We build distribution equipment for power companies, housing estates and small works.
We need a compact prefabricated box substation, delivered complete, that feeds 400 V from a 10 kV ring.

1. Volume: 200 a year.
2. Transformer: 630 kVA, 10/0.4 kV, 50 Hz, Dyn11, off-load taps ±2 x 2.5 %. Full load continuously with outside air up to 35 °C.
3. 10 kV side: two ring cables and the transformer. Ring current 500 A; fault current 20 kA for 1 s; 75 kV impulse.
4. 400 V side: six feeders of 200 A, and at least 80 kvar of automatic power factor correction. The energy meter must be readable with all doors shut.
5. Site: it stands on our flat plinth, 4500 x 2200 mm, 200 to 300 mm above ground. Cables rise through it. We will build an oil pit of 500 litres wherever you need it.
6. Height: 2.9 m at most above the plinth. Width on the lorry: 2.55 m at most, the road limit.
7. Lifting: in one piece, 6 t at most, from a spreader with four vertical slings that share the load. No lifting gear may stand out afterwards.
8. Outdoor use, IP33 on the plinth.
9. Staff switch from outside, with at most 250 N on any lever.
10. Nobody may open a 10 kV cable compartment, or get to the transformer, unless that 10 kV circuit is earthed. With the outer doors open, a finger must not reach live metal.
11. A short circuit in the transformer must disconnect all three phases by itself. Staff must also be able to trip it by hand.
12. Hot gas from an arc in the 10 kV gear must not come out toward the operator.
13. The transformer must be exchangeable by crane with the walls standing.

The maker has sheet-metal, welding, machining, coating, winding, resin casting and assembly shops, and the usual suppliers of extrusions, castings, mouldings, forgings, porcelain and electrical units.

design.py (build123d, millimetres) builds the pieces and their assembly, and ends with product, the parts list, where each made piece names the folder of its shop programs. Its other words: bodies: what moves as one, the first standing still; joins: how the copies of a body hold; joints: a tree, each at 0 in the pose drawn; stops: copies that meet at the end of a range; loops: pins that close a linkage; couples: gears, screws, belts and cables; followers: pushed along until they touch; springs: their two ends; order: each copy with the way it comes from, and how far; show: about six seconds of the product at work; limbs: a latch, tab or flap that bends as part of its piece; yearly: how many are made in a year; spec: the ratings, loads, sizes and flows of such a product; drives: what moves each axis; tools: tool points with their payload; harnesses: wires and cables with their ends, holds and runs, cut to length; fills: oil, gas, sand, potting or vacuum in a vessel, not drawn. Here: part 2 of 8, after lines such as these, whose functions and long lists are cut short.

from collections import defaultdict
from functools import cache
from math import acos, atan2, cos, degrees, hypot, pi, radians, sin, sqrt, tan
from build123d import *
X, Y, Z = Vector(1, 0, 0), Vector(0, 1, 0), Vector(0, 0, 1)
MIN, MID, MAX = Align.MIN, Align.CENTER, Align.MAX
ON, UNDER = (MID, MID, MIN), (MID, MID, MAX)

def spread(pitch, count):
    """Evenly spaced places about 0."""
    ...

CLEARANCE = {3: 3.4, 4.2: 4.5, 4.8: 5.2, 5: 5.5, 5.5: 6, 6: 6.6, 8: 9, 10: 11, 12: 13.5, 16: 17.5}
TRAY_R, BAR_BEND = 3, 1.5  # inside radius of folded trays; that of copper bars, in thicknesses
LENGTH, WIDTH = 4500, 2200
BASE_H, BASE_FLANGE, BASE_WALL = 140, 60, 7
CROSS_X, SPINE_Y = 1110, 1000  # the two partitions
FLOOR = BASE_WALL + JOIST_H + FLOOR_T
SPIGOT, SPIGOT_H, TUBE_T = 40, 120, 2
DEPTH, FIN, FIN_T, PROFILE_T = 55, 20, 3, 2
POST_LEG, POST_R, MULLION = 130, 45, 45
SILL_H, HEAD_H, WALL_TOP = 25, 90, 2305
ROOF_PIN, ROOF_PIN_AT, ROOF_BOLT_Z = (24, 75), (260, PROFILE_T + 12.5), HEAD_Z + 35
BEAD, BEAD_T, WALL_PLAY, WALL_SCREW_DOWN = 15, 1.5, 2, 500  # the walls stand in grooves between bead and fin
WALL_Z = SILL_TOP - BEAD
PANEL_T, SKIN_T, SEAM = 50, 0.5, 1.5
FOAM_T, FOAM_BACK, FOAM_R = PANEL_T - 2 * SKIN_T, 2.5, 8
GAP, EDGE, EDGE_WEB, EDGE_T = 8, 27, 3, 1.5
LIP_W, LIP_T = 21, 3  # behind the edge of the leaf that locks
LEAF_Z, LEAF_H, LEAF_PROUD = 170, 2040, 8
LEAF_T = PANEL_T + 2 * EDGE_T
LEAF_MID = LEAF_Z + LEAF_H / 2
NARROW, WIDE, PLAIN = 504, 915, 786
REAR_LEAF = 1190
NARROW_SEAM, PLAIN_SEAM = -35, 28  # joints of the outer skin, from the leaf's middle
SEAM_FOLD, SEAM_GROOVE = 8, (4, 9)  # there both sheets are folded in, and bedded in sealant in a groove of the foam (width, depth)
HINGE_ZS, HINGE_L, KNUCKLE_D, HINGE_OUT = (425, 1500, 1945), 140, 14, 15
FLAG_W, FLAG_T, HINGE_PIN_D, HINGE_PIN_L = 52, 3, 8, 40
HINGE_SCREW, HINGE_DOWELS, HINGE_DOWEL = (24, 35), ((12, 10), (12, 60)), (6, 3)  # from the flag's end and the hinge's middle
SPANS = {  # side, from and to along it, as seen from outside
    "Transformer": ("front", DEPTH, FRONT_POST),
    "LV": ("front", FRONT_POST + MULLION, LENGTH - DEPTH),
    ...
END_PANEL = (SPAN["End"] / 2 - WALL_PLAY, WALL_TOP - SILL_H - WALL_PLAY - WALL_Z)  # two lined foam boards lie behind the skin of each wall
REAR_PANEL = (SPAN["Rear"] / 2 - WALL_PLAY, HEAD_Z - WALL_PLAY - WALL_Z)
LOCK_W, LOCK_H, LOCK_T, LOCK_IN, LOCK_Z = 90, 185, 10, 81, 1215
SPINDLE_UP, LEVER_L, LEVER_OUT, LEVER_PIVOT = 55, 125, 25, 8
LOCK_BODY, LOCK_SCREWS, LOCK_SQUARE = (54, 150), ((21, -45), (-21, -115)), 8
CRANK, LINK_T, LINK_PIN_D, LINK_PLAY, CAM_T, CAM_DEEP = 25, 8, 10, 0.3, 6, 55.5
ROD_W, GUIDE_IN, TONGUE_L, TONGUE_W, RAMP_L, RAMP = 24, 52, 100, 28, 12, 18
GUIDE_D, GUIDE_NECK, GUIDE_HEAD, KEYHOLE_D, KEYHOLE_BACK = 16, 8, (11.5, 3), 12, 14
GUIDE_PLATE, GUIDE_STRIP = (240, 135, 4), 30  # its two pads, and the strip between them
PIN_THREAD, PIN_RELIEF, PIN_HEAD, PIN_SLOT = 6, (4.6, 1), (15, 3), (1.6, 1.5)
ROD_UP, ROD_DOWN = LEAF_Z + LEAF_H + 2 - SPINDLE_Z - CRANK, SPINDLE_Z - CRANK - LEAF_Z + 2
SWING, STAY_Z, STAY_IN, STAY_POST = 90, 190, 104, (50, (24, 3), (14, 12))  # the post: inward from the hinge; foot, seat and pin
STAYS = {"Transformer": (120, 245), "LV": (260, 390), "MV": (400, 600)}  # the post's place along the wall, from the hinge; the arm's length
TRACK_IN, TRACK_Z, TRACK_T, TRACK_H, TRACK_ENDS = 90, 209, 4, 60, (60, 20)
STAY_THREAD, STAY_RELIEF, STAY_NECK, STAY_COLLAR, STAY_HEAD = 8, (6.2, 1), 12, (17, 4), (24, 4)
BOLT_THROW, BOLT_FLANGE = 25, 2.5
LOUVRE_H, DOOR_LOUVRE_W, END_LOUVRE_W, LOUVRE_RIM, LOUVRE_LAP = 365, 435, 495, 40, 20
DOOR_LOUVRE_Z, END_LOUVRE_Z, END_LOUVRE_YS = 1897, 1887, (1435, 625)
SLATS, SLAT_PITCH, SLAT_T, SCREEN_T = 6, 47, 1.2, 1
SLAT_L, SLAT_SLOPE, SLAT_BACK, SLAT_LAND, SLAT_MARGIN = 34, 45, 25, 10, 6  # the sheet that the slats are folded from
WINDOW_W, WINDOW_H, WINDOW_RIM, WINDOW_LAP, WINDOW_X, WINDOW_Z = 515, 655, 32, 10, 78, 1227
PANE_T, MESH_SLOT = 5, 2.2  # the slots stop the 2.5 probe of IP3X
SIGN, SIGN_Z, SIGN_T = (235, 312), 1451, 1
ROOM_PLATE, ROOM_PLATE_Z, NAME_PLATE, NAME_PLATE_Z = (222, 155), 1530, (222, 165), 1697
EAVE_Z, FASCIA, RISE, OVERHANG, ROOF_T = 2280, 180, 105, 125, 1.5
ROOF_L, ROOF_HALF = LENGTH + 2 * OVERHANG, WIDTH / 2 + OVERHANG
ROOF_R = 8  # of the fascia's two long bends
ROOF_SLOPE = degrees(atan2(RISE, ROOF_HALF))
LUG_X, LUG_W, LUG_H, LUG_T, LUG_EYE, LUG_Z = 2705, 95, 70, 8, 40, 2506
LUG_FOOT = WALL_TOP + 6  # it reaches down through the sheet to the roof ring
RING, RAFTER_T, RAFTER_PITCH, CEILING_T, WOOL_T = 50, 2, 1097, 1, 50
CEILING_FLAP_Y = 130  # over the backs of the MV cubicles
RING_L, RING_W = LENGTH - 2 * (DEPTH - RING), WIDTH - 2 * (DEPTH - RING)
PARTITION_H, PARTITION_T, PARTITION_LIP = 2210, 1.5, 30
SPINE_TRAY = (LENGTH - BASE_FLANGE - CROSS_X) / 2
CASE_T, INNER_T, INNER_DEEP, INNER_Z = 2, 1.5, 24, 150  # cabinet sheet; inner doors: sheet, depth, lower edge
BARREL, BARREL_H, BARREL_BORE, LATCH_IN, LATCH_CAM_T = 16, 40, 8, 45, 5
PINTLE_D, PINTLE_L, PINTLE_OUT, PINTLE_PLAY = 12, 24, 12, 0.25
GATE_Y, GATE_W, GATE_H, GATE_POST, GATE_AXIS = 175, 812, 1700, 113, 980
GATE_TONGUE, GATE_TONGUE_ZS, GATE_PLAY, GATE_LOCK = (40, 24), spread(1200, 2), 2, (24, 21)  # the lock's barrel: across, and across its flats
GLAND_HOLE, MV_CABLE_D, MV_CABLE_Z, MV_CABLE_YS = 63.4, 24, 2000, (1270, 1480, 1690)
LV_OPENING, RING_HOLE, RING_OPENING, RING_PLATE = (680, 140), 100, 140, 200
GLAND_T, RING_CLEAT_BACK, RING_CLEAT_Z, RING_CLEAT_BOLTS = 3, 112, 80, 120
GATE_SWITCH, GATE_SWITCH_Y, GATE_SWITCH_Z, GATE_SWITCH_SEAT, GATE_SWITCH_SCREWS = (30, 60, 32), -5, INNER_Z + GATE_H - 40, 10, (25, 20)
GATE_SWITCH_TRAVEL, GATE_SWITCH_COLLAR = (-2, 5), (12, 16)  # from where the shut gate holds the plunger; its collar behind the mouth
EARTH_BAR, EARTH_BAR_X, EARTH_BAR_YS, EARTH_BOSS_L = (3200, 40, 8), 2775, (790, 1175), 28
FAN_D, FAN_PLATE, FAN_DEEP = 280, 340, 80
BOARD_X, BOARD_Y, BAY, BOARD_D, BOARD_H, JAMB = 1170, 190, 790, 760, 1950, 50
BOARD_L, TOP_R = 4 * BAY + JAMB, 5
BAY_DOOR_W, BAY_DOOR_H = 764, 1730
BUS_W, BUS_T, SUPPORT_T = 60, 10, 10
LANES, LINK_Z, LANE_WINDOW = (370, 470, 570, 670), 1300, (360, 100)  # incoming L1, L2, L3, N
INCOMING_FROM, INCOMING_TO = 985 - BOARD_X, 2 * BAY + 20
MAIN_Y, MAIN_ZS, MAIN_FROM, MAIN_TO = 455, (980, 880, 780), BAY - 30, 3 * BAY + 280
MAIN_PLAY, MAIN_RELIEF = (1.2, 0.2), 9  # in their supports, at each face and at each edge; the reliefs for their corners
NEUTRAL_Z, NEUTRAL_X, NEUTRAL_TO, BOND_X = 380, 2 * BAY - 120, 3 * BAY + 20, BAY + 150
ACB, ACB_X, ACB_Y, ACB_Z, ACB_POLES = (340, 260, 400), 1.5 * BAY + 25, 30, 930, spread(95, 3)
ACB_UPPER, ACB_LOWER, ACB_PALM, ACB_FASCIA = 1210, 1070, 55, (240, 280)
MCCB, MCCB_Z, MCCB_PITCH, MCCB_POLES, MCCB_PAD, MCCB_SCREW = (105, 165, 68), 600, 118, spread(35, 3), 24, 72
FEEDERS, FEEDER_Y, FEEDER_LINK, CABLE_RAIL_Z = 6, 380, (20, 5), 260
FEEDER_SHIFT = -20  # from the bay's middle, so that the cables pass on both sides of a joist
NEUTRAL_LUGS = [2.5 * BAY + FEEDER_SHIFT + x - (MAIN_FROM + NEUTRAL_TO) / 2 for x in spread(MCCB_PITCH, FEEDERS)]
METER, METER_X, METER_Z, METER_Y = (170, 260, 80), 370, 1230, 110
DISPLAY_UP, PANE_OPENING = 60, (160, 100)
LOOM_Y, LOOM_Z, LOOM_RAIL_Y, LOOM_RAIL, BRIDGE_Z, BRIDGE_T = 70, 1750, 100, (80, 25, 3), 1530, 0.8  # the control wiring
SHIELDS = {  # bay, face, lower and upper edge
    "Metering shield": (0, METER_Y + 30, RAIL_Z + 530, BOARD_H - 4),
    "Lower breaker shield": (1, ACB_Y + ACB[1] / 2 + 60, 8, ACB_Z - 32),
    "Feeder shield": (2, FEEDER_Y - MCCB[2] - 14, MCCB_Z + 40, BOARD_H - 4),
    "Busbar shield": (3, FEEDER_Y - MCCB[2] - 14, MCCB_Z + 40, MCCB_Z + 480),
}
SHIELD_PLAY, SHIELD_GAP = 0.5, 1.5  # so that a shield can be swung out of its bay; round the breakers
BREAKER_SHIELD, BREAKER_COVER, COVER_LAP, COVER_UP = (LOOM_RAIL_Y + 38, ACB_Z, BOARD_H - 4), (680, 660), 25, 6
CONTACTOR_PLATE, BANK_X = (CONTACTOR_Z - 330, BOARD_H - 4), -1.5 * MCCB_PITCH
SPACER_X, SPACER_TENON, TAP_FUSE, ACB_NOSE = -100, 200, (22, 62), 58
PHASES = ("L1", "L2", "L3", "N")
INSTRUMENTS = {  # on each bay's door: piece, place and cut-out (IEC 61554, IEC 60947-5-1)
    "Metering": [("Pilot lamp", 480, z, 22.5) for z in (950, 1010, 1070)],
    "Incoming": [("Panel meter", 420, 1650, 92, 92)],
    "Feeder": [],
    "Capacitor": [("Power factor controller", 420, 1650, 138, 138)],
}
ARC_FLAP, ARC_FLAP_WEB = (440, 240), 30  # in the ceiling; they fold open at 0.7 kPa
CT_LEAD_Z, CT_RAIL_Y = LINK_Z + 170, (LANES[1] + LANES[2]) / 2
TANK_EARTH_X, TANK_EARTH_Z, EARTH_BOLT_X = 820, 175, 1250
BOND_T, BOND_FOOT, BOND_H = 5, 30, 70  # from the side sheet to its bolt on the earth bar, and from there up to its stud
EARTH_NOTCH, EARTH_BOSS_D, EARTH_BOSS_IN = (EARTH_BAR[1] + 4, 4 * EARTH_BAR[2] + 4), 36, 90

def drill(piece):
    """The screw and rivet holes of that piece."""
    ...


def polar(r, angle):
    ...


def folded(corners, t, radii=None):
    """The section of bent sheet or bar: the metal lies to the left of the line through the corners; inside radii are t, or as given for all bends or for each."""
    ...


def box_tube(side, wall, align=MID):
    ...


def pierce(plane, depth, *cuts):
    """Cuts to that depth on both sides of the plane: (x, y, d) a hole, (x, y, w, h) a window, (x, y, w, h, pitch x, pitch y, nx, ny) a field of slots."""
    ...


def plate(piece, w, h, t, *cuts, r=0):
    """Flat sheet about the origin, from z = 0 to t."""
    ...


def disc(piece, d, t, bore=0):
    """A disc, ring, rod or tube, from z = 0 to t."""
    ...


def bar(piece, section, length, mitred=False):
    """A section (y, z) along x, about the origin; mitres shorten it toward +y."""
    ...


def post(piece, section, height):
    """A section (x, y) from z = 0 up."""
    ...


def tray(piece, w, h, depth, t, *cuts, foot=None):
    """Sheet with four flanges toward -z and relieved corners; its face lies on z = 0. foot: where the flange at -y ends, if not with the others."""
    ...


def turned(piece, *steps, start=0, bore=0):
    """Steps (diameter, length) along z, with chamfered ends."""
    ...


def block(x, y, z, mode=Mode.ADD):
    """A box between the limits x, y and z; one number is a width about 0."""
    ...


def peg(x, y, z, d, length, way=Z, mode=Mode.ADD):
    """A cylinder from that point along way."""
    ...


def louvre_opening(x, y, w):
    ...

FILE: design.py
def lock_opening(w):
    return LOCK_IN - w / 2, LOCK_Z - LEAF_MID, LOCK_BODY[0] + 1, LOCK_BODY[1] + 1


def leaf_panel(w, *cuts):
    return w - 2 * EDGE_WEB, LEAF_H - 2 * EDGE_WEB, *cuts


END_LOUVRES = [(WIDTH - y - DEPTH - WALL_PLAY - (k + 0.5) * END_PANEL[0], END_LOUVRE_Z - WALL_Z - END_PANEL[1] / 2) for k, y in enumerate(END_LOUVRE_YS)]
DOOR_LOUVRE = (0, DOOR_LOUVRE_Z - LEAF_MID)
PANELS = {  # width, height and openings
    "Far louvre wall": (*END_PANEL, louvre_opening(*END_LOUVRES[0], END_LOUVRE_W)),
    "Near louvre wall": (*END_PANEL, louvre_opening(*END_LOUVRES[1], END_LOUVRE_W)),
    "End wall": END_PANEL,
    "Rear wall": REAR_PANEL,
    "Louvre leaf": leaf_panel(NARROW, louvre_opening(*DOOR_LOUVRE, DOOR_LOUVRE_W)),
    "Louvre lock leaf": leaf_panel(NARROW, louvre_opening(*DOOR_LOUVRE, DOOR_LOUVRE_W), lock_opening(NARROW)),
    "Window leaf": leaf_panel(WIDE, (WINDOW_X, WINDOW_Z - LEAF_MID, WINDOW_W - 2 * WINDOW_LAP + 1, WINDOW_H - 2 * WINDOW_LAP + 1)),
    "Plain leaf": leaf_panel(PLAIN),
    "Lock leaf": leaf_panel(PLAIN, lock_opening(PLAIN)),
    "Rear leaf": leaf_panel(REAR_LEAF),
    "Rear lock leaf": leaf_panel(REAR_LEAF, lock_opening(REAR_LEAF)),
}
WALLS = {  # side, start along it, and the two panels behind its skin
    "Louvre wall": ("left", DEPTH, ("Far louvre wall", "Near louvre wall")),
    "End wall": ("right", POST_LEG, ("End wall",) * 2),
    "Rear wall": ("rear", SPANS["Rear"][1], ("Rear wall",) * 2),
}
SEAMS = {"Louvre leaf": NARROW_SEAM, "Lock leaf": PLAIN_SEAM}


def make_lining(panel):
    w, h, *cuts = PANELS[panel]
    return plate(f"{panel} lining", w, h, SKIN_T, *cuts)


def make_foam(panel):
    """Rigid board; its openings are cut back behind those of the skins, and that of a leaf with a lock is rebated for the guide plate."""
    w, h, *cuts = PANELS[panel]
    with BuildPart() as part:
        with BuildSketch():
            Rectangle(w, h)
            for x, y, *size in cuts:
                with Locations((x, y)):
                    RectangleRounded(*(side + 2 * FOAM_BACK for side in size), FOAM_R, mode=Mode.SUBTRACT)
        extrude(amount=FOAM_T)
        if panel in SEAMS:
            with Locations((SEAMS[panel], 0, FOAM_T)):
                Box(SEAM_GROOVE[0], h, SEAM_GROOVE[1], align=UNDER, mode=Mode.SUBTRACT)
        if "lock" in panel.lower():
            extrude(Pos(-w / 2, 0) * guide_plate_outline(1), GUIDE_PLATE[2], dir=Z, mode=Mode.SUBTRACT)
        drill(f"{panel} foam")
    return part.part


def make_wall_skin(wall):
    """One sheet of wide aluminium coil, without a joint."""
    panels = WALLS[wall][2]
    w, h = PANELS[panels[0]][:2]
    cuts = [(middle + x, *rest) for middle, panel in zip(spread(w, 2), panels) for x, *rest in PANELS[panel][2:]]
    return plate(f"{wall} skin", 2 * w, h, SKIN_T, *cuts)


def make_skin(panel, side=1):
    """Where the outer skin has a joint, side chooses the sheet to its right (1) or left (-1); its edge is folded in, out of a hand's way."""
    w, h, *cuts = PANELS[panel]
    with BuildPart() as part:
        if panel in SEAMS:
            edge = SEAMS[panel] + side * SEAM / 2
            corners = [(side * w / 2, SKIN_T), (edge, SKIN_T), (edge, SKIN_T - SEAM_FOLD)]
            extrude(Plane.XZ * folded(corners[::side], SKIN_T), h / 2, both=True)
        else:
            Box(w, h, SKIN_T, align=ON)
        pierce(Plane.XY, SEAM_FOLD, *cuts)
    return part.part


# ---------------------------------------------------------------- leaves and their hardware

def edging(piece, length):
    with BuildSketch() as section:
        Rectangle(EDGE, LEAF_T, align=(MIN, MID))
        with Locations((EDGE_WEB, 0)):
            Rectangle(EDGE, PANEL_T, align=(MIN, MID), mode=Mode.SUBTRACT)
    return bar(piece, Pos(0, -PANEL_T / 2) * section.sketch, length, mitred=True)


def make_left_hinge_stile():
    return edging("Left hinge stile", LEAF_H)


def make_right_hinge_stile():
    return edging("Right hinge stile", LEAF_H)


def make_closing_stile():
    return edging("Closing stile", LEAF_H)


def make_meeting_stile():
    """The leaf that locks shuts on its lip, which is cut back to clear the seal."""
    with BuildPart() as part:
        add(edging("Meeting stile", LEAF_H))
        block(LEAF_H - 2 * FIN, (-LIP_W, EDGE_WEB), (EDGE_T - LEAF_T - LIP_T, EDGE_T - LEAF_T))
    return part.part


def make_narrow_leaf_rail():
    return edging("Narrow leaf rail", NARROW)


def make_wide_leaf_rail():
    return edging("Wide leaf rail", WIDE)


def make_leaf_rail():
    return edging("Leaf rail", PLAIN)


def make_rear_leaf_rail():
    return edging("Rear leaf rail", REAR_LEAF)


def hinge_half(piece, side, way):
    """Half a lift-off hinge, about the face on which the other half turns; its flag lies in the gap, on that side. Two cast dowels bear the leaf's weight."""
    with BuildPart() as part:
        with BuildSketch():
            Circle(KNUCKLE_D / 2)
            with Locations((side * (GAP - FLAG_T) / 2, 0)):
                Rectangle(FLAG_T, FLAG_W, align=(MID, MIN))
        extrude(amount=way * HINGE_L / 2)
        for back, up in HINGE_DOWELS:
            peg(side * GAP / 2, FLAG_W - back, way * up, *HINGE_DOWEL, side * X)
        if way > 0:
            peg(0, 0, 0, HINGE_PIN_D, HINGE_PIN_L + 2, mode=Mode.SUBTRACT)
        else:
            peg(0, 0, 0, HINGE_PIN_D - 0.1, HINGE_PIN_L)
        drill(piece)
    return part.part


def make_left_hinge_pin_half():
    return hinge_half("Left hinge pin half", -1, -1)


def make_left_hinge_socket_half():
    return hinge_half("Left hinge socket half", 1, 1)


def make_right_hinge_pin_half():
    return hinge_half("Right hinge pin half", 1, -1)


def make_right_hinge_socket_half():
    return hinge_half("Right hinge socket half", -1, 1)


def make_lock_case():
    """About the spindle; z = 0 is the leaf's face."""
    with BuildPart() as part:
        with BuildSketch(), Locations((0, -SPINDLE_UP)):
            RectangleRounded(LOCK_W, LOCK_H, 6)
        extrude(amount=LOCK_T)
        chamfer(part.edges().group_by(Axis.Z)[-1], 2)
        with Locations((0, -SPINDLE_UP)):
            Box(*LOCK_BODY, PANEL_T, align=UNDER)
        peg(0, 0, 2, 56, LOCK_T, mode=Mode.SUBTRACT)
        block(27, (-LEVER_L - 8, 0), (3, LOCK_T), Mode.SUBTRACT)
        Hole(8)
        drill("Lock case")
    return part.part


def make_lock_hub():
    with BuildPart() as part:
        peg(0, 0, 2.1, 44, 13)
        block(26.4, 50, (2.6, 20), Mode.SUBTRACT)
        peg(-15, 0, LEVER_PIVOT, 5, 30, X)
        peg(0, 0, 2.1, 15.9, CAM_DEEP + 2.1, -Z)
        peg(0, 0, -PANEL_T - 0.1, 20, CAM_DEEP - PANEL_T - 0.1, -Z)
        block(LOCK_SQUARE, LOCK_SQUARE, (0.3 - CAM_DEEP - CAM_T, -CAM_DEEP))
        drill("Lock hub")
    return part.part


def make_lock_lever():
    """About its pivot, with the key cylinder near its tip."""
    with BuildPart() as part:
        with BuildSketch(Plane.YZ):
            with Locations((5 - LEVER_L / 2, 0)):
                SlotOverall(LEVER_L, 10)
            Circle(2.55, mode=Mode.SUBTRACT)
        extrude(amount=13, both=True)
        peg(0, 22 - LEVER_L, 5, 18, 1)
        block(2, (17 - LEVER_L, 27 - LEVER_L), (2, 6), Mode.SUBTRACT)
    return part.part


def make_lock_plate():
    return plate("Lock plate", 76, 180, 2, (0, SPINDLE_UP, 24), r=6)


def make_lock_cam():
    """Its tongue, with a lead-in, passes behind the lip of the other leaf."""
    with BuildPart() as part:
        with BuildSketch() as outline:
            SlotCenterToCenter(2 * CRANK, 24, rotation=90)
            with Locations((10 - TONGUE_L / 2, 0)):
                SlotCenterToCenter(TONGUE_L, TONGUE_W)
            Rectangle(LOCK_SQUARE + 0.1, LOCK_SQUARE + 0.1, mode=Mode.SUBTRACT)
            with GridLocations(0, 2 * CRANK, 1, 2):
                Circle(3, mode=Mode.SUBTRACT)
        extrude(outline.sketch, CAM_T)
        with BuildSketch(Plane.YZ.offset(-TONGUE_L / 2)):
            Polygon((TONGUE_W / 2 - RAMP_L, CAM_T), (TONGUE_W / 2, CAM_T - RAMP_L * tan(radians(RAMP))), (TONGUE_W / 2, CAM_T), align=None)
        extrude(amount=-TONGUE_L, mode=Mode.SUBTRACT)
    return part.part


def lock_rod(length):
    """Along x from its eye. The ramp at its tip draws the leaf onto the seal (360 N); the keyhole for the guide's head lies beyond its stroke."""
    keyhole, drawn = length - GUIDE_IN - KEYHOLE_BACK, hypot(length - GUIDE_IN + CRANK, CRANK)
    with BuildPart() as part:
        with BuildSketch():
            with Locations((length, 0)):
                RectangleRounded(length + ROD_W / 2, ROD_W, 6, align=(MAX, MID))
            with Locations(((keyhole + drawn) / 2, 0)):
                SlotCenterToCenter(drawn - keyhole, GUIDE_NECK + LINK_PLAY, mode=Mode.SUBTRACT)
        extrude(amount=LINK_T)
        pierce(Plane.XY, LINK_T, (0, 0, LINK_PIN_D + LINK_PLAY), (keyhole, 0, KEYHOLE_D))
        split(bisect_by=Plane((length - RAMP_L, 0, 0), z_dir=(-sin(radians(RAMP)), 0, cos(radians(RAMP)))))
    return part.part


def make_upper_lock_rod():
    return lock_rod(ROD_UP)


def make_lower_lock_rod():
    return lock_rod(ROD_DOWN)


def shoulder_screw(piece, d, length, relief, *steps):
    """Slotted, and set with thread locker; z = 0 is its shoulder."""
    with BuildPart() as part:
        add(turned(piece, (d, length - relief[1]), relief, *steps, start=-length))
        with Locations((0, 0, sum(high for _, high in steps))):
            Box(steps[-1][0], *PIN_SLOT, align=UNDER, mode=Mode.SUBTRACT)
    return part.part


def make_link_pin():
    """Its hard shoulder is greased when it is fitted."""
    return shoulder_screw("Link pin", 6, PIN_THREAD, PIN_RELIEF, (LINK_PIN_D, LINK_T + 2 * LINK_PLAY), PIN_HEAD)


def make_rod_guide():
    """A stand-off that screws into the guide plate; the rod's slot runs on its neck."""
    return shoulder_screw("Rod guide", STAY_THREAD, PIN_THREAD, STAY_RELIEF, (GUIDE_D, CAM_DEEP + CAM_T - PANEL_T), (GUIDE_NECK, LINK_T + 2 * LINK_PLAY), GUIDE_HEAD)


def guide_plate_outline(play=0):
    """From the middle of the panel's closing edge."""
    (w, h, _), high = GUIDE_PLATE, LEAF_H - 2 * EDGE_WEB
    with BuildSketch() as outline:
        Rectangle(w + play, high, align=(MIN, MID))
        with Locations((GUIDE_STRIP + play, 0)):
            Rectangle(w, high - 2 * (h + play), align=(MIN, MID), mode=Mode.SUBTRACT)
        fillet(outline.vertices().filter_by_position(Axis.Y, h / 2 - high / 2, high / 2 - h / 2), 2 * FOAM_R)
    return outline.sketch


def make_guide_plate():
    """Tapped for both rod guides. It is bonded in behind the lining, and reaches under the flanges of the leaf's rails and stile, which take each rod's pull (1.3 kN in a storm)."""
    return post("Guide plate", guide_plate_outline(), GUIDE_PLATE[2])


def stay_travel(room):
    """Of the stay's pin along the leaf, from the hinge: open and shut."""
    along, length = STAYS[room]
    return sqrt(length ** 2 - (along - TRACK_IN) ** 2) - STAY_IN, along + sqrt(length ** 2 - (STAY_IN - TRACK_IN) ** 2)


def make_stay_arm(room):
    """Along x from the eye that lies on the post."""
    length = STAYS[room][1]
    with BuildPart() as part:
        with BuildSketch(), Locations((length / 2, 0)):
            SlotCenterToCenter(length, ROD_W + 4)
        extrude(amount=LINK_T)
        pierce(Plane.XY, LINK_T, (0, 0, STAY_POST[2][0] + LINK_PLAY))
        drill(f"{room} stay arm")
    return part.part


def make_stay_post():
    foot, seat, pin = STAY_POST
    return turned("Stay post", (foot, STAY_Z - FLOOR - seat[1]), seat, pin)


def make_stay_pin():
    """Its collar rides on the track."""
    return shoulder_screw("Stay pin", STAY_THREAD, LINK_T, STAY_RELIEF, (STAY_NECK, TRACK_Z - STAY_Z - LINK_T + LINK_PLAY), STAY_COLLAR, STAY_HEAD)


def make_stay_track(room, hand):
    """Along x from the hinge, with its upright leg on the leaf's lining. At the open end the pin's collar drops into an eye, and holds the leaf until the arm is lifted."""
    (opened, shut), eye = stay_travel(room), STAY_COLLAR[0] + 0.5
    start, end, reach = opened - TRACK_ENDS[0], shut + TRACK_ENDS[1], TRACK_IN - HINGE_OUT + LEAF_PROUD - EDGE_T - PANEL_T
    with BuildPart() as part:
        extrude(Plane.YZ.offset(hand * start) * folded([(-reach, TRACK_H), (-reach, -TRACK_T), (22, -TRACK_T)], TRACK_T), end - start, dir=hand * X)
        with BuildSketch(), Locations((hand * (opened + shut) / 2 + hand * 2, 0)):
            SlotCenterToCenter(shut - opened + 4, STAY_NECK + LINK_PLAY)
        extrude(amount=-TRACK_T, mode=Mode.SUBTRACT)
        pierce(Plane.XY, TRACK_T, (hand * (opened + 3), 0, eye))
        drill(track_of(room, hand))
    return part.part


def track_of(room, hand):
    return f"{room} {'left' if hand > 0 else 'right'} stay track"


def make_foot_bolt_case():
    """z = 0 lies on the lining; the bolt runs along y."""
    with BuildPart() as part:
        Box(50, 90, BOLT_FLANGE, align=ON)
        Box(20, 90, 26, align=ON)
        peg(0, -45, 17, 10.2, 90, Y, Mode.SUBTRACT)
        block(6.4, (-3, BOLT_THROW + 3), (17, 26), Mode.SUBTRACT)
        drill("Foot bolt case")
    return part.part


def make_foot_bolt():
    with BuildPart() as part:
        peg(0, -90, 17, 10, 130, Y)
        block(6, 6, (17, 28))
        peg(0, 0, 28, 14, 6)
    return part.part


# ---------------------------------------------------------------- louvres, window, signs

def flanged_frame(piece, rim, lap, length):
    """A hollow section through the panel, with a flange on its face."""
    with BuildSketch() as section:
        Rectangle(rim, PROFILE_T, align=MIN)
        with Locations(((rim + lap) / 2, -PANEL_T / 2)):
            Rectangle(rim - lap, PANEL_T)
        with Locations(((rim + lap) / 2, 0)):
            Rectangle(rim - lap - 2 * EDGE_T, PANEL_T - PROFILE_T, align=(MID, MAX), mode=Mode.SUBTRACT)
    return bar(piece, section.sketch, length, mitred=True)


def make_louvre_stile():
    return flanged_frame("Louvre stile", LOUVRE_RIM, LOUVRE_LAP, LOUVRE_H)


def make_door_louvre_rail():
    return flanged_frame("Door louvre rail", LOUVRE_RIM, LOUVRE_LAP, DOOR_LOUVRE_W)


def make_end_louvre_rail():
    return flanged_frame("End louvre rail", LOUVRE_RIM, LOUVRE_LAP, END_LOUVRE_W)


def slat_sheet(piece, width):
    """Six slats, cut free on three sides and folded outward; each shields its opening from rain at 60 degrees."""
    w, h = width - 2 * LOUVRE_RIM, LOUVRE_H - 2 * LOUVRE_RIM
    down, out = polar(SLAT_L, SLAT_SLOPE)
    with BuildPart() as part:
        block(w, h, (-SLAT_BACK - SLAT_T, -SLAT_BACK))
        for k in range(SLATS):
            root = h / 2 - SLAT_LAND - k * SLAT_PITCH
            block(w - 2 * SLAT_MARGIN, (root + SLAT_LAND - SLAT_PITCH if k < SLATS - 1 else -h, root), (-PANEL_T, 0), Mode.SUBTRACT)
            section = folded([(root + 1, -SLAT_BACK), (root - SEAM, -SLAT_BACK), (root - SEAM - down, out - SLAT_BACK)], SLAT_T)
            extrude(Plane.YZ * section, w / 2 - SLAT_MARGIN - SEAM, both=True)
        drill(piece)
    return part.part


def make_door_slat_sheet():
    return slat_sheet("Door slat sheet", DOOR_LOUVRE_W)


def make_end_slat_sheet():
    return slat_sheet("End slat sheet", END_LOUVRE_W)


def screen(piece, width):
    pitch = (width - 2 * LOUVRE_RIM) / 3
    return plate(piece, width, LOUVRE_H, SCREEN_T, (0, 0, pitch - 6, MESH_SLOT, pitch, 3.6, 3, 78), r=5)


def make_door_screen():
    return screen("Door screen", DOOR_LOUVRE_W)


def make_end_screen():
    return screen("End screen", END_LOUVRE_W)


def make_window_stile():
    return flanged_frame("Window stile", WINDOW_RIM, WINDOW_LAP, WINDOW_H)


def make_window_rail():
    return flanged_frame("Window rail", WINDOW_RIM, WINDOW_LAP, WINDOW_W)


def make_window_pane():
    return plate("Window pane", WINDOW_W, WINDOW_H, PANE_T)


def make_safety_sign():
    return plate("Safety sign", *SIGN, SIGN_T, r=4)


def make_room_plate():
    return plate("Room plate", *ROOM_PLATE, SIGN_T, r=4)


def make_rating_plate():
    return plate("Rating plate", *NAME_PLATE, SIGN_T, r=4)


# ---------------------------------------------------------------- roof

def make_roof_sheet():
    """One slope with its fascia and vented soffit; the origin lies under the ridge, level with the eaves."""
    soffit = OVERHANG - 3
    section = folded([(0, FASCIA + RISE), (-ROOF_HALF, FASCIA), (-ROOF_HALF, 0), (soffit - ROOF_HALF, 0)], ROOF_T, ROOF_R)
    with BuildPart() as part:
        add(bar("Roof sheet", section, ROOF_L - 2 * ROOF_T))
        split(bisect_by=Plane.XZ)
        pierce(Plane.XY, ROOF_T, (0, soffit - 28 - ROOF_HALF, 125, MESH_SLOT, 150, 6, 29, 3), (LUG_X - LENGTH / 2, soffit - ROOF_HALF, LUG_W + 6, 6))
        slope = Plane(Pos(LUG_X - LENGTH / 2, -ROOF_HALF, FASCIA) * Rot(ROOF_SLOPE, 0, 0))
        pierce(slope, 2 * ROOF_T, (0, (ROOF_HALF - RING_W / 2) / cos(radians(ROOF_SLOPE)) - (LUG_T + 1) / 2, LUG_W + 2, LUG_T + 1))
    return part.part


def make_gable():
    """Its face lies on x = 0, and its soffit runs toward +x."""
    with BuildPart() as part:
        with BuildSketch(Plane.YZ) as face:
            Polygon((-ROOF_HALF, 0), (ROOF_HALF, 0), (ROOF_HALF, FASCIA), (0, FASCIA + RISE), (-ROOF_HALF, FASCIA), align=None)
            fillet(face.vertices().sort_by(Axis.Y)[:4], ROOF_R + ROOF_T)
            Rectangle(WIDTH + 8, 6 * ROOF_T, mode=Mode.SUBTRACT)
        extrude(amount=ROOF_T)
        extrude(Plane.XZ * folded([(0, 20), (0, 0), (OVERHANG - 3, 0)], ROOF_T), WIDTH / 2 + 2, both=True)
    return part.part


def make_roof_ring_side():
    return bar("Roof ring side", box_tube(RING, TUBE_T, MIN), RING_L, mitred=True)


def make_roof_ring_end():
    return bar("Roof ring end", box_tube(RING, TUBE_T, MIN), RING_W, mitred=True)


def make_rafter():
    """A web with air holes and a folded foot, standing on the ring."""
    ridge = EAVE_Z + FASCIA + RISE - ROOF_T / cos(radians(ROOF_SLOPE)) - WALL_TOP - RING
    half = RING_W / 2
    end = ridge - half * RISE / ROOF_HALF
    with BuildPart() as part:
        with BuildSketch(Plane.YZ):
            Polygon((-half, 10), (half, 10), (half, end), (0, ridge), (-half, end), align=None)
            with Locations((0, 85)), GridLocations(250, 0, 7, 1):
                Circle(25, mode=Mode.SUBTRACT)
        extrude(amount=RAFTER_T)
        extrude(Plane.XZ * folded([(0, 20), (0, 0), (20, 0)], RAFTER_T), half, both=True)
    return part.part


def make_ceiling():
    """Its flaps let the gas of an arc out of the MV room into the roof gap."""
    slits = [slit for x in spread(ARC_FLAP[0] + 60, 2) for slit in arc_flap(x, CEILING_FLAP_Y)[:2]]
    return plate("Ceiling", RAFTER_PITCH, RING_W - 2 * RING, CEILING_T, *slits)


def make_vented_ceiling():
    return plate("Vented ceiling", RAFTER_PITCH, RING_W - 2 * RING, CEILING_T, (0, 0, 150, 8, 170, 20, 3, 25))


def make_roof_insulation():
    return plate("Roof insulation", RAFTER_PITCH - 40, RING_W - 2 * RING - 40, WOOL_T, (0, CEILING_FLAP_Y, 2 * ARC_FLAP[0] + 80, ARC_FLAP[1] + 20))


def make_roof_lug():
    """About its eye."""
    with BuildPart() as part:
        with BuildSketch():
            with Locations((0, LUG_H / 2)):
                RectangleRounded(LUG_W, LUG_Z + LUG_H / 2 - LUG_FOOT, 8, align=(MID, MAX))
            Circle(LUG_EYE / 2, mode=Mode.SUBTRACT)
        extrude(amount=LUG_T)
    return part.part


def make_roof_pin():
    """Drops from the ring into the head rail behind the transformer, where no hand reaches; its bolt comes from outside."""
    return disc("Roof pin", *ROOF_PIN)


# ---------------------------------------------------------------- partitions, guard, room services

def make_lv_partition():
    window = (BOARD_Y + sum(LANES) / 4 - (BASE_FLANGE + SPINE_Y) / 2, LINK_Z - PARTITION_H / 2, *LANE_WINDOW)
    return tray("LV partition", SPINE_Y - BASE_FLANGE, PARTITION_H, PARTITION_LIP, PARTITION_T, window)


def make_mv_partition():
    holes = [(y - (SPINE_Y + WIDTH - BASE_FLANGE) / 2, MV_CABLE_Z - FLOOR - PARTITION_H / 2, GLAND_HOLE) for y in MV_CABLE_YS]
    return tray("MV partition", WIDTH - BASE_FLANGE - SPINE_Y, PARTITION_H, PARTITION_LIP, PARTITION_T, *holes)


def make_spine_partition():
    return tray("Spine partition", SPINE_TRAY, PARTITION_H, PARTITION_LIP, PARTITION_T)


def make_notched_spine_partition():
    """It stands over the main earth link."""
    with BuildPart() as part:
        add(tray("Notched spine partition", SPINE_TRAY, PARTITION_H, PARTITION_LIP, PARTITION_T))
        pierce(Plane.XY, PARTITION_LIP, (EARTH_BOLT_X - CROSS_X - SPINE_TRAY / 2, -PARTITION_H / 2, *EARTH_NOTCH))
    return part.part


def make_lv_gland_plate():
    """Drilled on site for the feeders' glands, each plumb under its breaker."""
    return plate("LV gland plate", LV_OPENING[0] + 50, LV_OPENING[1] + 60, GLAND_T, r=6)


def make_mv_gland_plate():
    """For the site's three-core ring cable, whose cleat bolts to the upright leg."""
    with BuildPart() as part:
        add(bar("MV gland plate", folded([(-RING_PLATE / 2, 0), (RING_CLEAT_BACK, 0), (RING_CLEAT_BACK, RING_CLEAT_Z + 25)], GLAND_T, 5), RING_PLATE))
        pierce(Plane.XY, GLAND_T, (0, 0, RING_HOLE))
        pierce(Plane.XZ.offset(-RING_CLEAT_BACK), GLAND_T, *((x, RING_CLEAT_Z, CLEARANCE[12]) for x in spread(RING_CLEAT_BOLTS, 2)))
    return part.part


def grommet(piece, hole, sheet, bore):
    with BuildPart() as part:
        add(turned(piece, (hole + 3, 2), (hole, sheet), (hole + 9, 3), start=-sheet - 2, bore=hole - 8))
        with BuildSketch(Plane.XZ):
            Polygon((hole / 2 - 4, 3), (hole / 2, 3), (15, 25), (bore / 2, 25), (bore / 2, 22), (13, 22), align=None)
        revolve(axis=Axis.Z)
    return part.part


def make_blind_grommet():
    return grommet("Blind grommet", RING_HOLE, 3, 0)


def make_cable_grommet():
    return grommet("Cable grommet", GLAND_HOLE, CASE_T, MV_CABLE_D)


def make_earth_bar():
    return plate("Earth bar", *EARTH_BAR)


def make_earth_boss():
    """Welded through the base channel, and tapped at both ends."""
    return turned("Earth boss", (EARTH_BOSS_D, EARTH_BOSS_IN + EARTH_BOSS_L), start=-EARTH_BOSS_IN)


def make_main_earth_link():
    """Lies across both earth bars, and goes down through the floor to the site's terminal."""
    _, w, t = EARTH_BAR
    y = WIDTH - EARTH_BOSS_IN - t
    return bar("Main earth link", folded([(EARTH_BAR_YS[0] - w / 2, t), (y, t), (y, BASE_H / 2 - FLOOR - w / 2)], t, BAR_BEND * t), w)


def make_frame_bond():
    """An angle from the earth conductor to a side sheet at y = 0."""
    return bar("Frame bond", folded([(0, BOND_H + 20), (0, 0), (BOND_FOOT + 20, 0)], BOND_T, BAR_BEND * BOND_T), EARTH_BAR[1])


def make_gate_post():
    """Slotted for the gate's tongues; the lock's cam swings up into a notch."""
    half, middle = GATE_POST / 2, INNER_Z + GATE_H / 2
    x = GATE_AXIS - BARREL / 2 - GATE_W + INNER_T / 2 - BASE_FLANGE - 1 - half
    with BuildPart() as part:
        add(post("Gate post", folded([(-half, 40), (-half, 0), (half, 0), (half, 40)], CASE_T), INNER_Z + GATE_H))
        block((half - 5, half), (0, 40), (middle - 55, middle + 10 + 2 * GATE_PLAY), Mode.SUBTRACT)
        pierce(Plane.XZ, CASE_T, *((x, middle + z, INNER_T + 2 * GATE_PLAY, GATE_TONGUE[0] + 2 * GATE_PLAY) for z in GATE_TONGUE_ZS))
    return part.part


def make_guard_gate():
    """Punched mesh, which stops a finger, in a folded rim. Two tongues of the rim enter the post, so that it lifts off its pins only when open."""
    high, long = GATE_TONGUE
    edge = [(high / 2, -INNER_DEEP), (high / 2, -INNER_DEEP - long / 2), (high / 2 - 5, -INNER_DEEP - long)]
    with BuildPart() as part:
        add(tray("Guard gate", GATE_W, GATE_H, INNER_DEEP, INNER_T, *((0, y, 10, 120, 15, 130, 47, 6) for y in spread(840, 2))))
        with BuildSketch(Plane.YZ.offset(-GATE_W / 2)), Locations(*((y, 0) for y in GATE_TONGUE_ZS)):
            Polygon(*((-y, z) for y, z in edge), *edge[::-1], align=None)
        extrude(amount=INNER_T)
        extrude(Pos(LATCH_IN - GATE_W / 2, 0) * double_d(LINK_PLAY, *GATE_LOCK), INNER_T, both=True, mode=Mode.SUBTRACT)
    return part.part


def make_pintle():
    """A weld-on block with a round nose and a turned pin."""
    with BuildPart() as part:
        block(PINTLE_D, (0, PINTLE_OUT), (-BARREL_H, 0))
        peg(0, 0, 0, PINTLE_D, BARREL_H, -Z)
        peg(0, 0, 0, BARREL_BORE - PINTLE_PLAY, PINTLE_L)
        chamfer(part.edges().sort_by(Axis.Z)[-1], 1)
    return part.part


def make_hinge_barrel():
    """Its heel meets the jamb when the door stands square."""
    half = BARREL / 2
    with BuildPart() as part:
        with BuildSketch():
            Polygon((-half, -PINTLE_OUT), (PINTLE_OUT, -PINTLE_OUT), (PINTLE_OUT, 0), (PINTLE_OUT - half, half), (-half, half), align=None)
            Circle(BARREL_BORE / 2, mode=Mode.SUBTRACT)
        extrude(amount=BARREL_H)
    return part.part


def clip_in_barrel(length, sheet=INNER_T):
    """The body of a 22 mm device, with a barb behind the sheet."""
    peg(0, 0, 0, 30, 4)
    peg(0, 0, 0, 22.1, length, -Z)
    with Locations((0, 0, -sheet)):
        Cone(11.05, 11.75, 3, align=UNDER)


def make_latch_housing():
    with BuildPart() as part:
        clip_in_barrel(INNER_DEEP + 3)
        Hole(7)
    return part.part


def latch_spindle(proud):
    """proud: how far its square stands out of the cam."""
    peg(0, 0, 4.1, 26, 5)
    peg(0, 0, 4.1, 13.9, INNER_DEEP + 7.3, -Z)
    block(8, 8, (-INNER_DEEP - 3.2 - LATCH_CAM_T - proud, -INNER_DEEP))


def make_latch_knob():
    with BuildPart() as part:
        latch_spindle(0.1)
        with Locations((0, 0, -INNER_DEEP - 3.3 - LATCH_CAM_T)):
            Cone(3.5, 4.6, 3, align=UNDER)
        block(8, 40, (6, 19))
    return part.part


def make_gate_lock_housing():
    """A threaded barrel, which its two flats keep from turning in the gate."""
    with BuildPart() as part:
        peg(0, 0, 0, 30, 4)
        extrude(double_d(0, *GATE_LOCK), INNER_DEEP + 3, dir=-Z)
        Hole(7)
    return part.part


def make_gate_lock_plug():
    """It takes the key of the feeder's lock, and keeps it until the gate is latched again."""
    with BuildPart() as part:
        latch_spindle(-LINK_PLAY)
        block(3, 9, (-15, 10), Mode.SUBTRACT)
        drill("Gate lock plug")
    return part.part


def make_latch_cam():
    with BuildPart() as part:
        with BuildSketch():
            with Locations((19, 0)):
                SlotOverall(60, 20)
            Rectangle(8.1, 8.1, mode=Mode.SUBTRACT)
        extrude(amount=LATCH_CAM_T)
    return part.part

def make_fan_case():
    """Wall plate, ring, finger guard and motor."""
    with BuildPart() as part:
        Box(FAN_PLATE, FAN_PLATE, 2, align=ON)
        peg(0, 0, 0, FAN_D + 10, FAN_DEEP)
        Hole(FAN_D / 2 + 3)
        with BuildSketch(Plane.XY.offset(FAN_DEEP)):
            for r in range(FAN_D // 2 + 5, 50, -12):
                Circle(r)
                Circle(r - 2.5, mode=Mode.SUBTRACT)
            for turn in (45, 135):
                Rectangle(FAN_D + 8, 8, rotation=turn)
        extrude(amount=3)
        peg(0, 0, 55, 92, 50)
        peg(0, 0, 55, 12, 30, mode=Mode.SUBTRACT)
        drill("Fan case")
    return part.part


def make_fan_rotor():
    with BuildPart() as part:
        with PolarLocations(FAN_D / 4 + 15, 5), Locations(Pos(0, 0, 33) * Rot(28, 0, 0)):
            Box(FAN_D / 2 - 30, 76, 1.5)
        Cylinder(FAN_D / 2, FAN_DEEP, align=ON, mode=Mode.INTERSECT)
        peg(0, 0, 12, 92, 42.8)
        peg(0, 0, 54, 11.95, 30)
    return part.part


def make_room_lamp():
    with BuildPart() as part:
        Box(240, 64, 45, align=ON)
        fillet(part.edges().group_by(Axis.Z)[-1], 18)
        Box(280, 70, 4, align=ON)
        drill("Room lamp")
    return part.part


def make_door_switch():
    """About its plunger, which the shut leaf presses in; it springs out when the leaf opens"""
    with BuildPart() as part:
        block(30, (-14, 40), (0, 28))
        block(30, (40, 75), (0, 4))
        peg(0, 0, 0, 8, DEPTH + LEAF_PROUD - LEAF_T, -Z)
        drill("Door switch")
    return part.part


def make_gate_switch():
    """From the mouth of its plunger, which points along -y; its side lies on the gate post."""
    (w, length, h), (back, pitch) = GATE_SWITCH, GATE_SWITCH_SCREWS
    front, rear = GATE_SWITCH_COLLAR[0] - GATE_SWITCH_TRAVEL[1], GATE_SWITCH_COLLAR[1] - GATE_SWITCH_TRAVEL[0]
    with BuildPart() as part:
        block(w, (12, length), h)
        peg(0, 0, 0, 20, 12, Y)
        peg(0, 0, 0, 8, front, Y, Mode.SUBTRACT)
        peg(0, front, 0, 12.1, rear - front, Y, Mode.SUBTRACT)
        for z in spread(pitch, 2):
            peg(GATE_SWITCH_SEAT - w / 2, back, z, 9, w, X, Mode.SUBTRACT)
        drill("Gate switch")
    return part.part


def make_gate_switch_plunger():
    """As the shut gate presses it in."""
    front, rear = GATE_SWITCH_COLLAR
    return turned("Gate switch plunger", (12, rear - front), (7.9, GATE_SWITCH_Y + INNER_DEEP + 1 - INNER_T + front), start=-rear)


# ---------------------------------------------------------------- LV board

def board_upright(piece, *windows):
    with BuildPart() as part:
        add(post(piece, folded([(JAMB, BOARD_D), (0, BOARD_D), (0, 0), (JAMB, 0)], CASE_T), BOARD_H))
        pierce(Plane.YZ, CASE_T, (EARTH_BAR_YS[0] - BOARD_Y, 0, 60, 80), *windows)  # no hand passes from the cable chambers
    return part.part


BOARD_WINDOWS = [(sum(LANES) / 4, LINK_Z, *LANE_WINDOW), (MAIN_Y, MAIN_ZS[1], 60, 300), (LANES[3], NEUTRAL_Z, 40, 100), (LOOM_Y, LOOM_Z, 50)]


def make_board_upright():
    _, h, t = LOOM_RAIL
    return board_upright("Board upright", *BOARD_WINDOWS, (LOOM_RAIL_Y + t, LOOM_Z, 2 * t + 0.4, h + 0.4))


def make_board_entry_side():
    """Faces the partition; the bars and the loom rail slide in through it."""
    foot, h, _ = LOOM_RAIL
    return board_upright("Board entry side", *BOARD_WINDOWS, (LOOM_RAIL_Y + foot / 2, LOOM_Z, foot + 2, h + 2))


def make_board_end_side():
    return board_upright("Board end side")


def board_plinth(piece):
    return bar(piece, folded([(-40, 0), (0, 0), (0, INNER_Z - 5)], CASE_T), BOARD_L)


def make_board_plinth():
    return board_plinth("Board plinth")


def make_board_rear_plinth():
    """It stands over the main earth link, and its foot ends there."""
    inset = EARTH_BOLT_X - BOARD_X
    with BuildPart() as part:
        add(board_plinth("Board rear plinth"))
        pierce(Plane.XZ, JAMB, (BOARD_L / 2 - inset, 0, *EARTH_NOTCH), (BOARD_L / 2, 0, 2 * inset, 5 * CASE_T))
    return part.part


def make_bar_throat():
    """Closes the gap between partition and board, before and over the incoming bars."""
    w, h = (side / 2 + 40 for side in LANE_WINDOW)
    return bar("Bar throat", folded([(-w, CASE_T - LINK_Z), (-w, h), (w, h)], CASE_T), BOARD_X - CROSS_X - 2)


def make_board_top():
    """With fascias front and back, and vent slots over each bay."""
    front, back, top = -CASE_T, BOARD_D + CASE_T, TOP_R + CASE_T
    with BuildPart() as part:
        add(bar("Board top", folded([(back, -32), (back, top), (front, top), (front, -32)], CASE_T, TOP_R), BOARD_L))
        pierce(Plane.XY, top, (0, BOARD_D / 2, 300, 8, BAY, 24, 4, 12))
    return part.part


def gear_plate(piece, h, *cuts, foot=None, play=0):
    """Spans a bay, with flanges on the uprights; its face lies on z = 0."""
    return tray(piece, BAY - CASE_T - play, h, 30, CASE_T, *cuts, foot=foot)


def make_meter_plate():
    """Its foot runs to the back of the board, and shuts the bars off from below; the earth wire of the controls passes a notch."""
    deep = BOARD_D - 2 * CASE_T - METER_Y
    with BuildPart() as part:
        add(gear_plate("Meter plate", 760, foot=-deep))
        block((-BAY / 2, 20 - BAY / 2), BOARD_H, (-deep, 50 - deep), Mode.SUBTRACT)
    return part.part


def make_ct_shelf():
    return gear_plate("CT shelf", 340, (SPACER_X, 0, SUPPORT_T + 0.4, SPACER_TENON + 0.4))


def make_breaker_shelf():
    return gear_plate("Breaker shelf", 280)


def make_feeder_plate():
    """Its foot runs to the back of the board, and parts the main bars from the cable chamber."""
    return gear_plate("Feeder plate", 220, foot=FEEDER_Y + 2 * CASE_T - BOARD_D)


def make_contactor_plate():
    return gear_plate("Contactor plate", CONTACTOR_PLATE[1] - CONTACTOR_PLATE[0])


def make_capacitor_shelf():
    return gear_plate("Capacitor shelf", 200)


def make_cable_rail():
    """Slotted for the cleats of the site's six feeder cables."""
    return gear_plate("Cable rail", 80, *((FEEDER_SHIFT + dx, 0, 20, 9, MCCB_PITCH, 0, FEEDERS, 1) for dx in spread(70, 2)))


def shield(piece, breakers=()):
    """Keeps hands off the bars and line terminals; its flanges point to the front. Its foot runs back to the feeder plate, and closes round the breakers at those x."""
    _, y, low, high = SHIELDS[piece]
    deep = FEEDER_Y - y - SHIELD_GAP
    with BuildPart() as part:
        add(gear_plate(piece, high - low, foot=deep if breakers else None, play=SHIELD_PLAY))
        for x in breakers:
            with Locations((-x, (low - high) / 2, deep)):
                Box(MCCB[0] + 2 * SHIELD_GAP, 4 * CASE_T, 2 * MCCB[2], mode=Mode.SUBTRACT)
    return part.part


def make_busbar_shield():
    return shield("Busbar shield", [BANK_X])


def make_feeder_shield():
    return shield("Feeder shield", [FEEDER_SHIFT + x for x in spread(MCCB_PITCH, FEEDERS)])


def make_lower_breaker_shield():
    return shield("Lower breaker shield")


def make_breaker_shield():
    """A fixed frame round the opening through which the breaker's palms are reached."""
    (_, low, high), (w, h) = BREAKER_SHIELD, BREAKER_COVER
    with BuildPart() as part:
        add(gear_plate("Breaker shield", high - low))
        pierce(Plane.XY, JAMB, (1.5 * BAY + CASE_T / 2 - ACB_X, (low - high) / 2, w - 2 * COVER_LAP, 2 * (h - COVER_LAP)))
    return part.part


def make_breaker_cover():
    """Closes round the breaker, before the arc chutes; it comes straight out through the bay's door, under the loom rail."""
    w, h = BREAKER_COVER
    return plate("Breaker cover", w, h, CASE_T, (0, -h / 2 - COVER_UP, ACB[0] + 8, 2 * ACB[2] + 8), r=4)


def make_metering_shield():
    """Stands on the meter plate. It clears the loom rail's foot, and the control wires pass a notch."""
    *_, low, high = SHIELDS["Metering shield"]
    w = BAY - CASE_T - 2 * LOOM_RAIL[2]
    with BuildPart() as part:
        add(tray("Metering shield", w, high - low, 30, CASE_T))
        pierce(Plane.XY, JAMB, (w / 2, CT_LEAD_Z - (low + high) / 2, 56, 28))
    return part.part


def bay_door(piece, *cuts):
    """Cut-outs are measured from the bay's left upright and the floor."""
    x, z = BAY + 20 - (BARREL + BAY_DOOR_W) / 2, INNER_Z + BAY_DOOR_H / 2
    cuts += tuple(instrument[1:] for instrument in INSTRUMENTS[piece.split()[0]])
    return tray(piece, BAY_DOOR_W, BAY_DOOR_H, INNER_DEEP, INNER_T, *((u - x, v - z, *size) for u, v, *size in cuts))


def make_metering_door():
    return bay_door("Metering door", (METER_X, METER_Z + DISPLAY_UP, *PANE_OPENING))


def make_incoming_door():
    return bay_door("Incoming door", (ACB_X - BAY, ACB_Z + ACB[2] / 2, ACB_FASCIA[0] + 6, ACB_FASCIA[1] + 6))


def make_feeder_door():
    return bay_door("Feeder door")


def make_capacitor_door():
    return bay_door("Capacitor door", (BAY / 2 + 25, 380, 140, 8, 160, 20, 3, 10))


def bar_support(piece, w, h, *pattern):
    """The bars slide through round-ended slots."""
    with BuildPart() as part:
        add(plate(piece, w, h, SUPPORT_T, r=5))
        with BuildSketch(), GridLocations(*pattern):
            SlotCenterToCenter(BUS_W - 2, BUS_T + 0.4, rotation=90)
        extrude(amount=SUPPORT_T, mode=Mode.SUBTRACT)
    return part.part


def make_incoming_bar_support():
    return bar_support("Incoming bar support", LANE_WINDOW[0] + 70, 130, LANES[1] - LANES[0], 0, 4, 1)


def make_incoming_bar_spacer():
    """Halves the span through the metering bay (130 MPa at 52 kA peak); its tenon stands in the shelf."""
    with BuildPart() as part:
        add(bar_support("Incoming bar spacer", LANE_WINDOW[0] + 20, 134, LANES[1] - LANES[0], 0, 4, 1))
        with BuildSketch(), Locations((sum(LANES) / 4 - LANES[1], -67)):
            RectangleRounded(SPACER_TENON, 30, 5)
        extrude(amount=SUPPORT_T)
        pierce(Plane.XY, SUPPORT_T, *((sum(LANES) / 4 - LANES[1] + x, -67, 12) for x in spread(SPACER_TENON + 12, 2)))
    return part.part


def make_main_bar_support():
    """Holds the bars by their edges, the way that a fault drives them; across, they find their places on the links."""
    w, h = BUS_T + 2 * MAIN_PLAY[0], BUS_W + 2 * MAIN_PLAY[1]
    with BuildPart() as part:
        add(plate("Main bar support", 90, 370, SUPPORT_T, r=5))
        with BuildSketch(), GridLocations(0, MAIN_ZS[0] - MAIN_ZS[1], 1, 3):
            Rectangle(w, h)
            with GridLocations(0, h - MAIN_RELIEF, 1, 2):
                SlotCenterToCenter(w, MAIN_RELIEF)
        extrude(amount=SUPPORT_T, mode=Mode.SUBTRACT)
    return part.part


def make_neutral_bar_support():
    return bar_support("Neutral bar support", 90, 170, 0, 0, 1, 1)


def make_incoming_bar():
    """All four are drilled alike; the end toward the transformer, to DIN 43673."""
    return plate("Incoming bar", INCOMING_TO - INCOMING_FROM, BUS_W, BUS_T)


def make_main_bar():
    """All three are drilled and tapped alike."""
    return plate("Main bar", MAIN_TO - MAIN_FROM, BUS_W, BUS_T)


def make_neutral_bar():
    """With holes for the feeders' M12 lugs."""
    return plate("Neutral bar", NEUTRAL_TO - MAIN_FROM, BUS_W, BUS_T, *((x, 0, CLEARANCE[12]) for x in NEUTRAL_LUGS))


def make_neutral_dropper():
    return plate("Neutral dropper", BUS_W, LINK_Z - NEUTRAL_Z + BUS_W, BUS_T)


def make_neutral_earth_link():
    face, t = LANES[3] - BUS_T / 2, EARTH_BAR[2]
    return bar("Neutral earth link", folded([(EARTH_BAR_YS[0] - BOARD_Y - 20, t), (face, t), (face, NEUTRAL_Z + 25)], t, BAR_BEND * t), EARTH_BAR[1])


def make_breaker_dropper(phase):
    y = LANES[phase] - 1.5 * BUS_T
    return bar(f"Breaker dropper {PHASES[phase]}", folded([(y, LINK_Z + BUS_W / 2), (y, ACB_UPPER + BUS_T), (ACB_Y + ACB[1] + 5, ACB_UPPER + BUS_T)], BUS_T, BAR_BEND * BUS_T), BUS_W)


def make_breaker_link(phase):
    """The lower two step round the bars above their own."""
    top, y, z = ACB_LOWER - BUS_T, MAIN_Y - 1.5 * BUS_T, MAIN_ZS[phase]
    way = [(y - 55, top), (y - 55, z + 85), (y, z + 40)] if phase else [(y, top)]
    return bar(f"Breaker link {PHASES[phase]}", folded([(ACB_Y + ACB[1] + 5, top), *way, (y, z - BUS_W / 2)], BUS_T, BAR_BEND * BUS_T), BUS_W)


def make_feeder_link(phase):
    w, t = FEEDER_LINK
    back, front, z = MAIN_Y - BUS_T / 2 - t, FEEDER_Y - MCCB_PAD - t, MAIN_ZS[phase]
    return bar(f"Feeder link {PHASES[phase]}", folded([(back, z + 15), (back, z - 28), (front, z - 28), (front, MCCB_Z + MCCB_SCREW - 10)], t, BAR_BEND * t), w)


def make_main_breaker():
    """From the middle of its lower front edge: a fascia that stands through the door, with charging lever, buttons and trip unit; rear palms."""
    w, d, h = ACB
    with BuildPart() as part:
        block(w, (0, d), (0, h))
        block(ACB_FASCIA[0], (-ACB_NOSE, 0), ((h - ACB_FASCIA[1]) / 2, (h + ACB_FASCIA[1]) / 2))
        block((75, 100), (-ACB_NOSE - 8, -ACB_NOSE), (90, 310))
        block((-105, -40), (-ACB_NOSE - 4, -ACB_NOSE), (90, 310))
        for x in (-8, 40):
            peg(x, -ACB_NOSE, 250, 28, 6, -Y)
        for x in ACB_POLES:
            block((x - 35, x + 35), (110, 230), (h - 8, h), Mode.SUBTRACT)
            for z in (ACB_UPPER - 15, ACB_LOWER):
                block((x - BUS_W / 2, x + BUS_W / 2), (d, d + ACB_PALM), (z - ACB_Z, z - ACB_Z + 15))
        drill("Main breaker")
    return part.part


def make_feeder_breaker():
    w, h, d = MCCB
    with BuildPart() as part:
        Box(w, h, d, align=ON)
        block(w, 50, (d, d + 4))
        with GridLocations(MCCB_POLES[2], 2 * MCCB_SCREW, 3, 2):  # box terminals
            with Locations((0, 0, MCCB_PAD)):
                Box(FEEDER_LINK[0] + 1, 24, FEEDER_LINK[1], align=ON, mode=Mode.SUBTRACT)
            with Locations((0, 0, d)):
                Cylinder(6, 20, align=UNDER, mode=Mode.SUBTRACT)
        block(14.4, 36, (d - 26, d + 4), Mode.SUBTRACT)
        peg(-8, 0, d - 18, 5, 16, X)
        with GridLocations(MCCB_POLES[2], 100, 2, 2), Locations((0, 0, 6)):
            Cylinder(5, d, align=ON, mode=Mode.SUBTRACT)
        drill("Feeder breaker")
    return part.part


def make_breaker_toggle():
    with BuildPart() as part:
        with BuildSketch(Plane.YZ):
            with Locations((0, 17)):
                SlotOverall(44, 10, rotation=90)
            Circle(2.55, mode=Mode.SUBTRACT)
        extrude(amount=7, both=True)
    return part.part
